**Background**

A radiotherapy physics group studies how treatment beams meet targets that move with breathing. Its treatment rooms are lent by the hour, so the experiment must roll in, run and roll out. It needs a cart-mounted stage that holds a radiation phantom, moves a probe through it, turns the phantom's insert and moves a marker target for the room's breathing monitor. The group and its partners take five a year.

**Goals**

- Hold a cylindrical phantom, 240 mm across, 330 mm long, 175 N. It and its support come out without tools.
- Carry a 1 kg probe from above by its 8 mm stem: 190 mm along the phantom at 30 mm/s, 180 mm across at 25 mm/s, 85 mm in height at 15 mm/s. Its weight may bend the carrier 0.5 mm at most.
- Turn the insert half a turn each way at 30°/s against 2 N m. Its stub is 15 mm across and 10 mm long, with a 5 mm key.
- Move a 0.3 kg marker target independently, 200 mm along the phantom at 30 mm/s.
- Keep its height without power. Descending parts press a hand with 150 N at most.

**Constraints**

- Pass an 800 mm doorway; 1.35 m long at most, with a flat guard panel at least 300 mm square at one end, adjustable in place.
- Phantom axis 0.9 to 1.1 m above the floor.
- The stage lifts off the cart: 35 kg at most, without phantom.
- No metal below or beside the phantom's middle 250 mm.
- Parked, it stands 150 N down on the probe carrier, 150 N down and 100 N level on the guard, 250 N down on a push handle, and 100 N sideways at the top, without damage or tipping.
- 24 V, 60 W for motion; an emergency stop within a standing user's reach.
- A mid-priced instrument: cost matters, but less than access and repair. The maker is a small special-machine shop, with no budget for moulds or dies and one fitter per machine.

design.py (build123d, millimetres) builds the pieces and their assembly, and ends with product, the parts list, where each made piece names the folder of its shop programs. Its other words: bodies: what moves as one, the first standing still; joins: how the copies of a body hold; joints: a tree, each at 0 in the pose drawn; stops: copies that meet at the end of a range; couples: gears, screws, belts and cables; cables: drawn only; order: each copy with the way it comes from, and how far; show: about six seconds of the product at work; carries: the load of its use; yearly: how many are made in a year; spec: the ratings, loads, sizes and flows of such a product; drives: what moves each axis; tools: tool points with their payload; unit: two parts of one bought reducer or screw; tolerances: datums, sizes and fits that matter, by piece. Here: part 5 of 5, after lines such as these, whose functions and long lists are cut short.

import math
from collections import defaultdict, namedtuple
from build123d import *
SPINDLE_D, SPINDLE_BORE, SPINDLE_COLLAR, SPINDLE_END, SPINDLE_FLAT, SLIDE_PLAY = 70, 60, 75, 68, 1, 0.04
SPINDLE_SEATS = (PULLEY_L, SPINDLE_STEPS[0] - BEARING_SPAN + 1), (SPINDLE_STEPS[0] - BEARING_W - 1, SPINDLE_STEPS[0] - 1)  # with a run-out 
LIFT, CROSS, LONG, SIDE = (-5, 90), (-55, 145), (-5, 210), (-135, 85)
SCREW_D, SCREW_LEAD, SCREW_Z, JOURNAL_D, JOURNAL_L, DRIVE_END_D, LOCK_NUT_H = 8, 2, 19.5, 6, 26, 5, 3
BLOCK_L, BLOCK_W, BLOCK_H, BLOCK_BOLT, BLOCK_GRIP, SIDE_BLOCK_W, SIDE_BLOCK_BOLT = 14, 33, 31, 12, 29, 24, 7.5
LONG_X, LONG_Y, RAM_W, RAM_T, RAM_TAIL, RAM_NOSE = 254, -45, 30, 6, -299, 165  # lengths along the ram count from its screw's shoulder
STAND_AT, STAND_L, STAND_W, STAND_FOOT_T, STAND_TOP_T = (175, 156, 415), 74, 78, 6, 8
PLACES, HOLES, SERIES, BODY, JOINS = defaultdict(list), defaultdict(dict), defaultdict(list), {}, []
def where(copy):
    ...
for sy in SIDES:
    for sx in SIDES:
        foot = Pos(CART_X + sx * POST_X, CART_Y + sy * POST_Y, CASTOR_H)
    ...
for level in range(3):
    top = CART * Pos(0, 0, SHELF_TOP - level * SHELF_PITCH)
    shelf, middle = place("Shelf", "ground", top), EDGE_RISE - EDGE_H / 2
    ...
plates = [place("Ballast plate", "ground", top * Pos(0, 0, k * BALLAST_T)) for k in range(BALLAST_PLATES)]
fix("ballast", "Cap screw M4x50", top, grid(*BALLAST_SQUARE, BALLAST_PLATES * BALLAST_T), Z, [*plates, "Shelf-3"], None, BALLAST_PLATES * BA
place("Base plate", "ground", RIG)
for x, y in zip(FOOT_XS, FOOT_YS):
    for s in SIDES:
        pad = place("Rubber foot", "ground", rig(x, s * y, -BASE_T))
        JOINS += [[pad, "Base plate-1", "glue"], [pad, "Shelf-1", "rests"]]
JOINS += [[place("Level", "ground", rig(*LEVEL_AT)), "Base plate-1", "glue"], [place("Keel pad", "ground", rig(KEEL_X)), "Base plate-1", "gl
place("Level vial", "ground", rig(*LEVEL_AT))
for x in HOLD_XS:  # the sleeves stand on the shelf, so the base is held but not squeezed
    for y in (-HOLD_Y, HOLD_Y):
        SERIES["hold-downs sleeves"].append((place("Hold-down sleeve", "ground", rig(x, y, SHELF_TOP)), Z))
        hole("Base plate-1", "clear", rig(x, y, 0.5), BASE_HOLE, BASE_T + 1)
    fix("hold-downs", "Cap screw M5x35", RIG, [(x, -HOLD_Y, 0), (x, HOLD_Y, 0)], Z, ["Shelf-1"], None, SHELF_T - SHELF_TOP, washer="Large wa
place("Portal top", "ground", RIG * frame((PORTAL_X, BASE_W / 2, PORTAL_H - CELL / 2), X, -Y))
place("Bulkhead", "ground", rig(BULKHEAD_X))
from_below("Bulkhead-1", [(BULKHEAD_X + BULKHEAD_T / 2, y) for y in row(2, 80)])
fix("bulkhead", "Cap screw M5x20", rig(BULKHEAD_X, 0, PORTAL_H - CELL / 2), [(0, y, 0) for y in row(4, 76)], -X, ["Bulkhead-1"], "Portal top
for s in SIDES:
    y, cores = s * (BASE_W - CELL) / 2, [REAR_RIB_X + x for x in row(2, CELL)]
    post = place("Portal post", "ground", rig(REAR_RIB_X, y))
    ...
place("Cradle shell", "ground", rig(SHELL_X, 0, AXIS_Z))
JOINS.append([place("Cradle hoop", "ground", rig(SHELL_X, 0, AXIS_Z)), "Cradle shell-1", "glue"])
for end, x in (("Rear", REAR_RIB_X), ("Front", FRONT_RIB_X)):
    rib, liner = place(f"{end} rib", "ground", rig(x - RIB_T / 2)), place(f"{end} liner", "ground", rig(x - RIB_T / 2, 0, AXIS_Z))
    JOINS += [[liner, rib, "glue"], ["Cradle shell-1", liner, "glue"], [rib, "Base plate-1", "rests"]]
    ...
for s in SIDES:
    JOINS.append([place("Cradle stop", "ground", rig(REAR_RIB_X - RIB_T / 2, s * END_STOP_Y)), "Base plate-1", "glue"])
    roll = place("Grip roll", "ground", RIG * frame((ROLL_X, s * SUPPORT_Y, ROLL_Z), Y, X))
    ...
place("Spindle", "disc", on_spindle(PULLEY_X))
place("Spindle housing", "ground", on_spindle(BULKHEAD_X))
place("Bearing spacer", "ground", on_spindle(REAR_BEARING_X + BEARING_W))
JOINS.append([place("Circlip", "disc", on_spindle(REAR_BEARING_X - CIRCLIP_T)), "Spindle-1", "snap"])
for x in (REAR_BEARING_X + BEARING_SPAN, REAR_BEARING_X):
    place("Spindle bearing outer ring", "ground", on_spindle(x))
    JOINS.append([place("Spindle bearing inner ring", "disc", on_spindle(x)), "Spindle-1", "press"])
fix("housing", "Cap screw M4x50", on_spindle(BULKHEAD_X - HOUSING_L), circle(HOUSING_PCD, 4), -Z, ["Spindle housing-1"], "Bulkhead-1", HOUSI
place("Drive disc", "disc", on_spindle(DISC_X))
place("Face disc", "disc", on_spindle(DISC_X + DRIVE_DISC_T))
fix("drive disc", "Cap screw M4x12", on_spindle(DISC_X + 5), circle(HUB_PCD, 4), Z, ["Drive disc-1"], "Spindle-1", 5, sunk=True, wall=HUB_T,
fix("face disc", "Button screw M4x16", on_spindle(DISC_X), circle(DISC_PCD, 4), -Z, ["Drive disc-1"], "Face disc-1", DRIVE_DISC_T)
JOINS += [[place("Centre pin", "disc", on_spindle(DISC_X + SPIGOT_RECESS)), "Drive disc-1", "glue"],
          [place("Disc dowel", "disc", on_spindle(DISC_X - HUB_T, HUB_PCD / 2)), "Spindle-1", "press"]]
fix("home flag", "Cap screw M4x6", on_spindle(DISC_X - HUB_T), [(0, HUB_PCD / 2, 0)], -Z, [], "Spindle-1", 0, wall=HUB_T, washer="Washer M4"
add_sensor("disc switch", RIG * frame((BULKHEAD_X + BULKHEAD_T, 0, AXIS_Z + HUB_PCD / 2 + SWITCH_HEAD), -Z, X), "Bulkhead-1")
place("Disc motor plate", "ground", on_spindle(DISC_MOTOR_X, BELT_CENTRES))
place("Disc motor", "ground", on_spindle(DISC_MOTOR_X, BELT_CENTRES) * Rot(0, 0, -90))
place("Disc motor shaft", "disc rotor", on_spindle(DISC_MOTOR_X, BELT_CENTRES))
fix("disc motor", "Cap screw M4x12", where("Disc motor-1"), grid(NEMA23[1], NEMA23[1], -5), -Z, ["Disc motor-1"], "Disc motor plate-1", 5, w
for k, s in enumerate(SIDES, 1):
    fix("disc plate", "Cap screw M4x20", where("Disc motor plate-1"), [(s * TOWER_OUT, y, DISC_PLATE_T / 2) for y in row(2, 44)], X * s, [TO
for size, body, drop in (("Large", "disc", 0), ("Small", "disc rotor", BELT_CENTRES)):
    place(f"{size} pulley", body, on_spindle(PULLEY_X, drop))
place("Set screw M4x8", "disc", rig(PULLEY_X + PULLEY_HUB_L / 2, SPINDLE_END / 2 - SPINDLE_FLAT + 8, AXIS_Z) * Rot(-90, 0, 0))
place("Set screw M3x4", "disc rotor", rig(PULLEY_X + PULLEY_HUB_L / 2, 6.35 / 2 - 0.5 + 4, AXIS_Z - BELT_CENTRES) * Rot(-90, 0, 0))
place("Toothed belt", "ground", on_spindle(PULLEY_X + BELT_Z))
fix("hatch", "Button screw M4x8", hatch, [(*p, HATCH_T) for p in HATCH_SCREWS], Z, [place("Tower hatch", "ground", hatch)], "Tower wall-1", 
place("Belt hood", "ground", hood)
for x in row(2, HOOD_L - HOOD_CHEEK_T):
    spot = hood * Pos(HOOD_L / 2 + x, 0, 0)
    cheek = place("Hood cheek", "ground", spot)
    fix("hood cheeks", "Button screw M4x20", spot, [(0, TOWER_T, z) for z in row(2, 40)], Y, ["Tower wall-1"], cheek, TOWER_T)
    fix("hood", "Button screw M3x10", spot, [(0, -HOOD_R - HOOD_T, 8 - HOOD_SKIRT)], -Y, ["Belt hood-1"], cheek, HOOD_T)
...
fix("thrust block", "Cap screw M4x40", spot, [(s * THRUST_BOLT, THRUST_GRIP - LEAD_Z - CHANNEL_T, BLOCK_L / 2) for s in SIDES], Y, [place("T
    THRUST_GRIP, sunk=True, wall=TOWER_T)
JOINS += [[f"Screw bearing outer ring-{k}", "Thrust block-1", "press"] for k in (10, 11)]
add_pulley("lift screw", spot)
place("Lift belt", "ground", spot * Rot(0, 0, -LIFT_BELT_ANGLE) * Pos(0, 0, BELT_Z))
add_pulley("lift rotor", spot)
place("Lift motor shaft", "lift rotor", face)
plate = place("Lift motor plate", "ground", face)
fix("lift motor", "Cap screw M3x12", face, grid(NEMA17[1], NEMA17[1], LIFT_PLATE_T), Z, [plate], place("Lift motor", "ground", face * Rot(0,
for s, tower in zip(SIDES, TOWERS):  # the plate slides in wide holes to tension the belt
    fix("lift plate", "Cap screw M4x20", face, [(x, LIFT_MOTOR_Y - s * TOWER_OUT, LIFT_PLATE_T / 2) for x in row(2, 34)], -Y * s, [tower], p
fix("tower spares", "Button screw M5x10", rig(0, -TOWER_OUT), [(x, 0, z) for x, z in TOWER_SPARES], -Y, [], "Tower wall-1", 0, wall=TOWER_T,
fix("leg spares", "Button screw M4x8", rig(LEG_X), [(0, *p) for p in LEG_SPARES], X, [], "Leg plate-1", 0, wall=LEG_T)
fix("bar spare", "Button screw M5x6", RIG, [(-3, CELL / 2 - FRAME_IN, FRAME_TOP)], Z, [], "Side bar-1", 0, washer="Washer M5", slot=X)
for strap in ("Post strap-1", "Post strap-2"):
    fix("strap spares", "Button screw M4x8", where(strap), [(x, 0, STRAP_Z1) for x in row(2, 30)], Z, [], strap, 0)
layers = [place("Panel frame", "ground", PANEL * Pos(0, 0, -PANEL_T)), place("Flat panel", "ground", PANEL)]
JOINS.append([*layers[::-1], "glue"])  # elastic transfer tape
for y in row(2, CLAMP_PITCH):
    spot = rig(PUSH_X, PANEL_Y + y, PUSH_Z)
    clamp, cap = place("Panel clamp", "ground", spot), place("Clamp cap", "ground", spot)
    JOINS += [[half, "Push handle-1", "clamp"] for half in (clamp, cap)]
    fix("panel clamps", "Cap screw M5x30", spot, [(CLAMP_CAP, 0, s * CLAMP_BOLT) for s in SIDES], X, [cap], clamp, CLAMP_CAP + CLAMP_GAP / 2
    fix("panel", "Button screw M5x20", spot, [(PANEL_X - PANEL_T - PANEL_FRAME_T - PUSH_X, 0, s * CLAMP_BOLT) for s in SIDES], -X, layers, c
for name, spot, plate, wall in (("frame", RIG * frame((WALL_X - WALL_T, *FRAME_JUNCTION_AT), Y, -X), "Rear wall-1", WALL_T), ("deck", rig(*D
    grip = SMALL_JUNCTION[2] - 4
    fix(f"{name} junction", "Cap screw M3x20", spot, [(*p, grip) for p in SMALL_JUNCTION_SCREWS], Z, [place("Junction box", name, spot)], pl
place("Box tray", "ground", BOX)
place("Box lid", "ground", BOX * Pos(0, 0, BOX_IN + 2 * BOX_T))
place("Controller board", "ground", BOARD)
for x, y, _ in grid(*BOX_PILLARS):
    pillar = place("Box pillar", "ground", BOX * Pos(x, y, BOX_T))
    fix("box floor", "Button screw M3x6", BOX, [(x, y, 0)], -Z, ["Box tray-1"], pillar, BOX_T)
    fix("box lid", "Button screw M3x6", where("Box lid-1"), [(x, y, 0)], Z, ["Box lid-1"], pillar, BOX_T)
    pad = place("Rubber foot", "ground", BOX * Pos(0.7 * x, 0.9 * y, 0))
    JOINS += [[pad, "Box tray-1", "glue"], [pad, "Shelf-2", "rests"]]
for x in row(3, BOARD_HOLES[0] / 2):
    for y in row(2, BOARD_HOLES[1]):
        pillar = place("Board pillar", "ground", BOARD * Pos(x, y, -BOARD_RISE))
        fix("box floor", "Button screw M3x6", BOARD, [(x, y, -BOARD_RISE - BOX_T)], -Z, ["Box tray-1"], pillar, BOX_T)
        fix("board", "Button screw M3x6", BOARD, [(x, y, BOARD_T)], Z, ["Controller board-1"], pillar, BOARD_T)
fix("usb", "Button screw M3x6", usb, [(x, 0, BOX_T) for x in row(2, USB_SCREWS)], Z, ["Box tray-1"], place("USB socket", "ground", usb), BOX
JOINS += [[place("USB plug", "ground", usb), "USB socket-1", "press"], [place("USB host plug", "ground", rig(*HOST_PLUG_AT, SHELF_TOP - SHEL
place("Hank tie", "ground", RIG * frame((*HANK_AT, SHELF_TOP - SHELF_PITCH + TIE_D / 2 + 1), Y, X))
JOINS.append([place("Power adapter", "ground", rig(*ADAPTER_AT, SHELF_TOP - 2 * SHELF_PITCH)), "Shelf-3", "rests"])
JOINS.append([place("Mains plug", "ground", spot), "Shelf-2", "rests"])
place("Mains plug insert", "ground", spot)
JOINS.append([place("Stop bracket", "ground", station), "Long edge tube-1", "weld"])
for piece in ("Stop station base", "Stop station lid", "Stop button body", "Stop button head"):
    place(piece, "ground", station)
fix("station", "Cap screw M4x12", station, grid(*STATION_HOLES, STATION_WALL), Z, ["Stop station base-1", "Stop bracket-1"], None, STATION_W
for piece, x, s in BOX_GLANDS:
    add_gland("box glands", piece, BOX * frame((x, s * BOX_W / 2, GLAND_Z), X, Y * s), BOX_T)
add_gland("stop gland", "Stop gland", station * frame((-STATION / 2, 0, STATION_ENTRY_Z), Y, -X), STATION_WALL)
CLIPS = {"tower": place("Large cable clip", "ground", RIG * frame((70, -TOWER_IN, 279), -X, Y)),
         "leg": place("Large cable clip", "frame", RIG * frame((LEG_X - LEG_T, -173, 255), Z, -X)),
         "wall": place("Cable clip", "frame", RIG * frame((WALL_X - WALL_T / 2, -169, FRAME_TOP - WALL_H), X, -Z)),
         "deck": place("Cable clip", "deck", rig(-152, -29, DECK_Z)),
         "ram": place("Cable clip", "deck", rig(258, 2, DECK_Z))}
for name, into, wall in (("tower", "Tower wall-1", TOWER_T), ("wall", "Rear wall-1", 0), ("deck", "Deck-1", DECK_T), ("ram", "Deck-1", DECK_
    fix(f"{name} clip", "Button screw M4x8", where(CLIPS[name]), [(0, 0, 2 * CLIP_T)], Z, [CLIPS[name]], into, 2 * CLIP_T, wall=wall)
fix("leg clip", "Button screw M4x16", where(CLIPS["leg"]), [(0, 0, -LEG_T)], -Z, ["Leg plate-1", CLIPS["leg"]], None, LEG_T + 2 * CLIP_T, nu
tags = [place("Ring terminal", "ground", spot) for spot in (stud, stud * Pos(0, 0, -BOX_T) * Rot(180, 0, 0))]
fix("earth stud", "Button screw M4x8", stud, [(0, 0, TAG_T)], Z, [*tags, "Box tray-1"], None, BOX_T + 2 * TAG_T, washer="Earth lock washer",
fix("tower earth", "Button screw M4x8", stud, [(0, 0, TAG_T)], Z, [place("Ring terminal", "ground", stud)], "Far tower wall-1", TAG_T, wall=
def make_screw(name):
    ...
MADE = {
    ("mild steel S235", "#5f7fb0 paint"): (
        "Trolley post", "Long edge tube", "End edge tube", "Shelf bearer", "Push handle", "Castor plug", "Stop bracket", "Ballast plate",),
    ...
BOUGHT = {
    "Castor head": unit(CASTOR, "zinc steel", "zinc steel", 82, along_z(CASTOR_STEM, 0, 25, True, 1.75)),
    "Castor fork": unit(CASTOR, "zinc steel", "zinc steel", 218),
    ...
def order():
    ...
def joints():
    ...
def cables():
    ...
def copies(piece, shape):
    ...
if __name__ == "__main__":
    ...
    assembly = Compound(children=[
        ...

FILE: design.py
        *copies("Button screw M4x16", make_screw("Button screw M4x16")),  # Button screw M4x16
        *copies("Button screw M4x20", make_screw("Button screw M4x20")),  # Button screw M4x20
        *copies("Button screw M4x40", make_screw("Button screw M4x40")),  # Button screw M4x40
        *copies("Button screw M4x6", make_screw("Button screw M4x6")),  # Button screw M4x6
        *copies("Button screw M4x8", make_screw("Button screw M4x8")),  # Button screw M4x8
        *copies("Button screw M5x10", make_screw("Button screw M5x10")),  # Button screw M5x10
        *copies("Button screw M5x12", make_screw("Button screw M5x12")),  # Button screw M5x12
        *copies("Button screw M5x14", make_screw("Button screw M5x14")),  # Button screw M5x14
        *copies("Button screw M5x20", make_screw("Button screw M5x20")),  # Button screw M5x20
        *copies("Button screw M5x30", make_screw("Button screw M5x30")),  # Button screw M5x30
        *copies("Button screw M5x6", make_screw("Button screw M5x6")),  # Button screw M5x6
        *copies("Nylon bolt M5x12", make_screw("Button screw M5x12")),  # Nylon bolt M5x12
        *copies("Cap screw M2.5x10", make_screw("Cap screw M2.5x10")),  # Cap screw M2.5x10
        *copies("Cap screw M2.5x25", make_screw("Cap screw M2.5x25")),  # Cap screw M2.5x25
        *copies("Cap screw M2.5x8", make_screw("Cap screw M2.5x8")),  # Cap screw M2.5x8
        *copies("Cap screw M3x10", make_screw("Cap screw M3x10")),  # Cap screw M3x10
        *copies("Cap screw M3x12", make_screw("Cap screw M3x12")),  # Cap screw M3x12
        *copies("Cap screw M3x16", make_screw("Cap screw M3x16")),  # Cap screw M3x16
        *copies("Cap screw M3x20", make_screw("Cap screw M3x20")),  # Cap screw M3x20
        *copies("Cap screw M3x30", make_screw("Cap screw M3x30")),  # Cap screw M3x30
        *copies("Cap screw M3x35", make_screw("Cap screw M3x35")),  # Cap screw M3x35
        *copies("Cap screw M3x8", make_screw("Cap screw M3x8")),  # Cap screw M3x8
        *copies("Cap screw M4x12", make_screw("Cap screw M4x12")),  # Cap screw M4x12
        *copies("Cap screw M4x16", make_screw("Cap screw M4x16")),  # Cap screw M4x16
        *copies("Cap screw M4x20", make_screw("Cap screw M4x20")),  # Cap screw M4x20
        *copies("Cap screw M4x30", make_screw("Cap screw M4x30")),  # Cap screw M4x30
        *copies("Cap screw M4x40", make_screw("Cap screw M4x40")),  # Cap screw M4x40
        *copies("Cap screw M4x50", make_screw("Cap screw M4x50")),  # Cap screw M4x50
        *copies("Cap screw M4x55", make_screw("Cap screw M4x55")),  # Cap screw M4x55
        *copies("Cap screw M4x6", make_screw("Cap screw M4x6")),  # Cap screw M4x6
        *copies("Cap screw M5x16", make_screw("Cap screw M5x16")),  # Cap screw M5x16
        *copies("Cap screw M5x20", make_screw("Cap screw M5x20")),  # Cap screw M5x20
        *copies("Cap screw M5x25", make_screw("Cap screw M5x25")),  # Cap screw M5x25
        *copies("Cap screw M5x30", make_screw("Cap screw M5x30")),  # Cap screw M5x30
        *copies("Cap screw M5x35", make_screw("Cap screw M5x35")),  # Cap screw M5x35
        *copies("Cap screw M5x45", make_screw("Cap screw M5x45")),  # Cap screw M5x45
        *copies("Set screw M3x4", make_screw("Set screw M3x4")),  # Set screw M3x4
        *copies("Set screw M4x8", make_screw("Set screw M4x8")),  # Set screw M4x8
    ])

product = {
    "name": "Cart-mounted phantom and flat panel positioning stage",
    "yearly": 5,
    "pieces": {**{name: {"folder": name.lower().replace(" ", "_"), "material": material, "finish": finish} for (material, finish), names in MADE.items() for name in names}, **BOUGHT},

    "bodies": {body: [copy for copy in BODY if BODY[copy] == body] for body in dict.fromkeys(BODY.values())},
    # Welds: MIG. Glue: cement between acrylic pieces, contact adhesive under rubber, epoxy at the level, knob seats, lock pad and switch targets.
    # Dowels are m6 in H7 and drawn at size
    "joins": JOINS,
    "joints": joints(),
    "stops": [
        {"joint": "lift", "at": LIFT[0], "between": ["Lift carriage-1", "Stop buffer-1"]},
        {"joint": "lift", "at": LIFT[1], "between": ["Lift carriage-2", "Stop buffer-2"]},
        {"joint": "cross", "at": CROSS[0], "between": [SERIES["cross nut"][0][0], "Buffer-1"]},
        {"joint": "cross", "at": CROSS[1], "between": ["Nut block-1", "Buffer-2"]},
        {"joint": "long", "at": LONG[0], "between": [SERIES["long nut"][0][0], "Buffer-3"]},
        {"joint": "long", "at": LONG[1], "between": ["Nut block-2", "Buffer-4"]},
        {"joint": "side", "at": SIDE[0], "between": [SERIES["side nut"][0][0], "Side buffer-1"]},
        {"joint": "side", "at": SIDE[1], "between": ["Side table-1", "Side buffer-2"]},
    ],
    "couples": [
        *[{"follows": f"{name} screw", "drive": name, "ratio": -360 / SCREW_LEAD, "between": pair, "unit": True} for name, pair in (
            ("lift", ["Lift screw-1", "Lead nut-1"]), ("cross", ["Cross ball screw-1", "Ball nut-1"]),
            ("long", ["Long ball screw-1", "Ball nut-2"]), ("side", ["Side ball screw-1", "Ball nut-3"]))],
        {"follows": "lift rotor", "drive": "lift screw", "between": ["Feed pulley-4", "Feed pulley-3"], "belt": "Lift belt-1"},
        {"follows": "side shaft", "drive": "side screw", "between": ["Feed pulley-2", "Feed pulley-1"], "belt": "Side belt-1"},
        {"follows": "side rotor", "drive": "side shaft", "ratio": 1, "between": ["Gearbox input-1", "Gearbox output-1"], "unit": True},
        {"follows": "disc rotor", "drive": "disc", "between": ["Small pulley-1", "Large pulley-1"], "belt": "Toothed belt-1"},
    ],
    # Thrust = torque x 2 pi x efficiency / lead, with 0.9 for ball screws and the gearbox, 0.97 for belts and 0.3 for the self-locking Tr8 x 2; rated: at speed.
    # The motors of cross, long and side get a third of their current, to spare a hand
    "drives": [
        {"joint": "lift", "by": ["Lift motor-1", "Lift motor shaft-1"], "rated": 300, "peak": 500, "speed": 15},
        {"joint": "cross", "by": ["Cross motor-1", "Cross motor shaft-1"], "rated": 33, "peak": 100, "speed": 25},
        {"joint": "long", "by": ["Long motor-1", "Long motor shaft-1"], "rated": 33, "peak": 100, "speed": 30},
        {"joint": "side", "by": ["Side motor-1", "Side motor shaft-1"], "rated": 28, "peak": 87, "speed": 30},
        {"joint": "disc", "by": ["Disc motor-1", "Disc motor shaft-1"], "rated": 2.4, "peak": 3.4, "speed": 30},
    ],
    # The probe's stem runs from x = 362 to 577 over the open cradle, 100 to each side of its axis, and 95 up and down
    "tools": [{"on": "Probe holder-1", "at": list(PROBE.position), "payload_kg": 1},
              {"on": "Stand top-1", "at": list((where("Stand top-1") * Pos(0, 0, STAND_TOP_T)).position), "payload_kg": 0.3}],
    "carries": [{"on": ["Cradle shell-1"], "newtons": 175}],
    # Rails: 24 V 6.3 A from the adapter to J1 of the board, fused at 4 A; the motor rail is this 24 V behind the stop button (J2), 2.5 A at most;
    # 5 V 0.3 A from the board's converter for the controller, the encoders and the drivers' logic; 24 V 0.2 A for the switches.
    # Stop button: 2 x 1 mm2 from its station to J2. Commands: by USB, through the panel socket to the controller A1.
    # Motors: lift, cross, long, side and disc on drivers A2 to A6 (0.23 to 1.4 A a phase), through J3, the screened motor harness (20 x 0.25 mm2)
    # and 20 of the motor plug's 24 pins; from there a lead of 4 x 0.25 mm2 to each motor's keyed socket, through no junction box.
    # Signals: J4, the signal harness (19 x 0.14 mm2) and the smaller, 19-pin plug: 11 switches with 24 V and 0 V, 4 encoder lines with 5 V and 0 V.
    # Encoders: cross and long, each on a screened lead of its own from that plug.
    # Switches: two ends on each of four slides, a reference on cross and long, a home on the disc. Their 13 lines of 0.14 mm2 run to the far tower's
    # junction box, which serves lift and disc; 10 cores go on to the frame's box (cross), and 7 to the deck's (long and side).
    # The housings that plug into the board, the motors, the junction boxes and the adapter's inlet are left off, and the cables end there
    "cables": cables(),
    "order": order(),
    "show": [
        {"move": {"lift": 80, "cross": -LONG_Y, "long": 100}, "seconds": 1.2},
        {"move": {"lift": 10, "long": 205, "side": 70, "disc": 120}, "seconds": 1.2},
        {"move": {"cross": 140, "long": 100, "side": -60, "disc": 0}, "seconds": 1.2},
        {"move": {"cross": -50, "side": 60, "disc": -120}, "seconds": 1.5},
        {"move": {"disc": 0, "cross": 0, "long": 0, "lift": 0, "side": 0}, "seconds": 1.2},
    ],
    "tolerances": {
        **{name: {"features": [{"at": [0, 0, BLOCK_L / 2], "size": [0, 0.018]}]} for name in ("Bearing block", "Side block", "Cross bracket")},
        "Thrust block": {"features": [{"at": [0, 0, BLOCK_L / 2], "size": [-0.005, 0.006]}]},
        "Spindle": {"features": [{"at": [SPINDLE_D / 2, 0, end - 3], "size": [-0.004, 0.004]} for _, end in SPINDLE_SEATS]},
        # Dowel holes are reamed through both pieces at assembly; the programs ream them piece by piece
        "together": [["Bulkhead", "Tower wall"], ["Bulkhead", "Far tower wall"], ["Saddle", "Leg plate"], ["Side plate", "Leg plate"], ["Side plate", "Rear wall"]],
    },
    "spec": {
        "grams": 84000,
        "volts": 24, "watts": 60,  # the mains end in the closed adapter
        "loads": [{"on": "Flat panel-1", "newtons": 100, "way": [1, 0, 0]}, {"on": "Long motor-1", "newtons": 150, "way": [0, 0, -1]},
                  {"on": "Flat panel-1", "newtons": 150, "way": [0, 0, -1]}, {"on": "Deck-1", "newtons": 100, "way": [0, 1, 0]},
                  {"on": "Push handle-2", "newtons": 250, "way": [0, 0, -1]}],  # knocks, and a hand that leans
    },
}
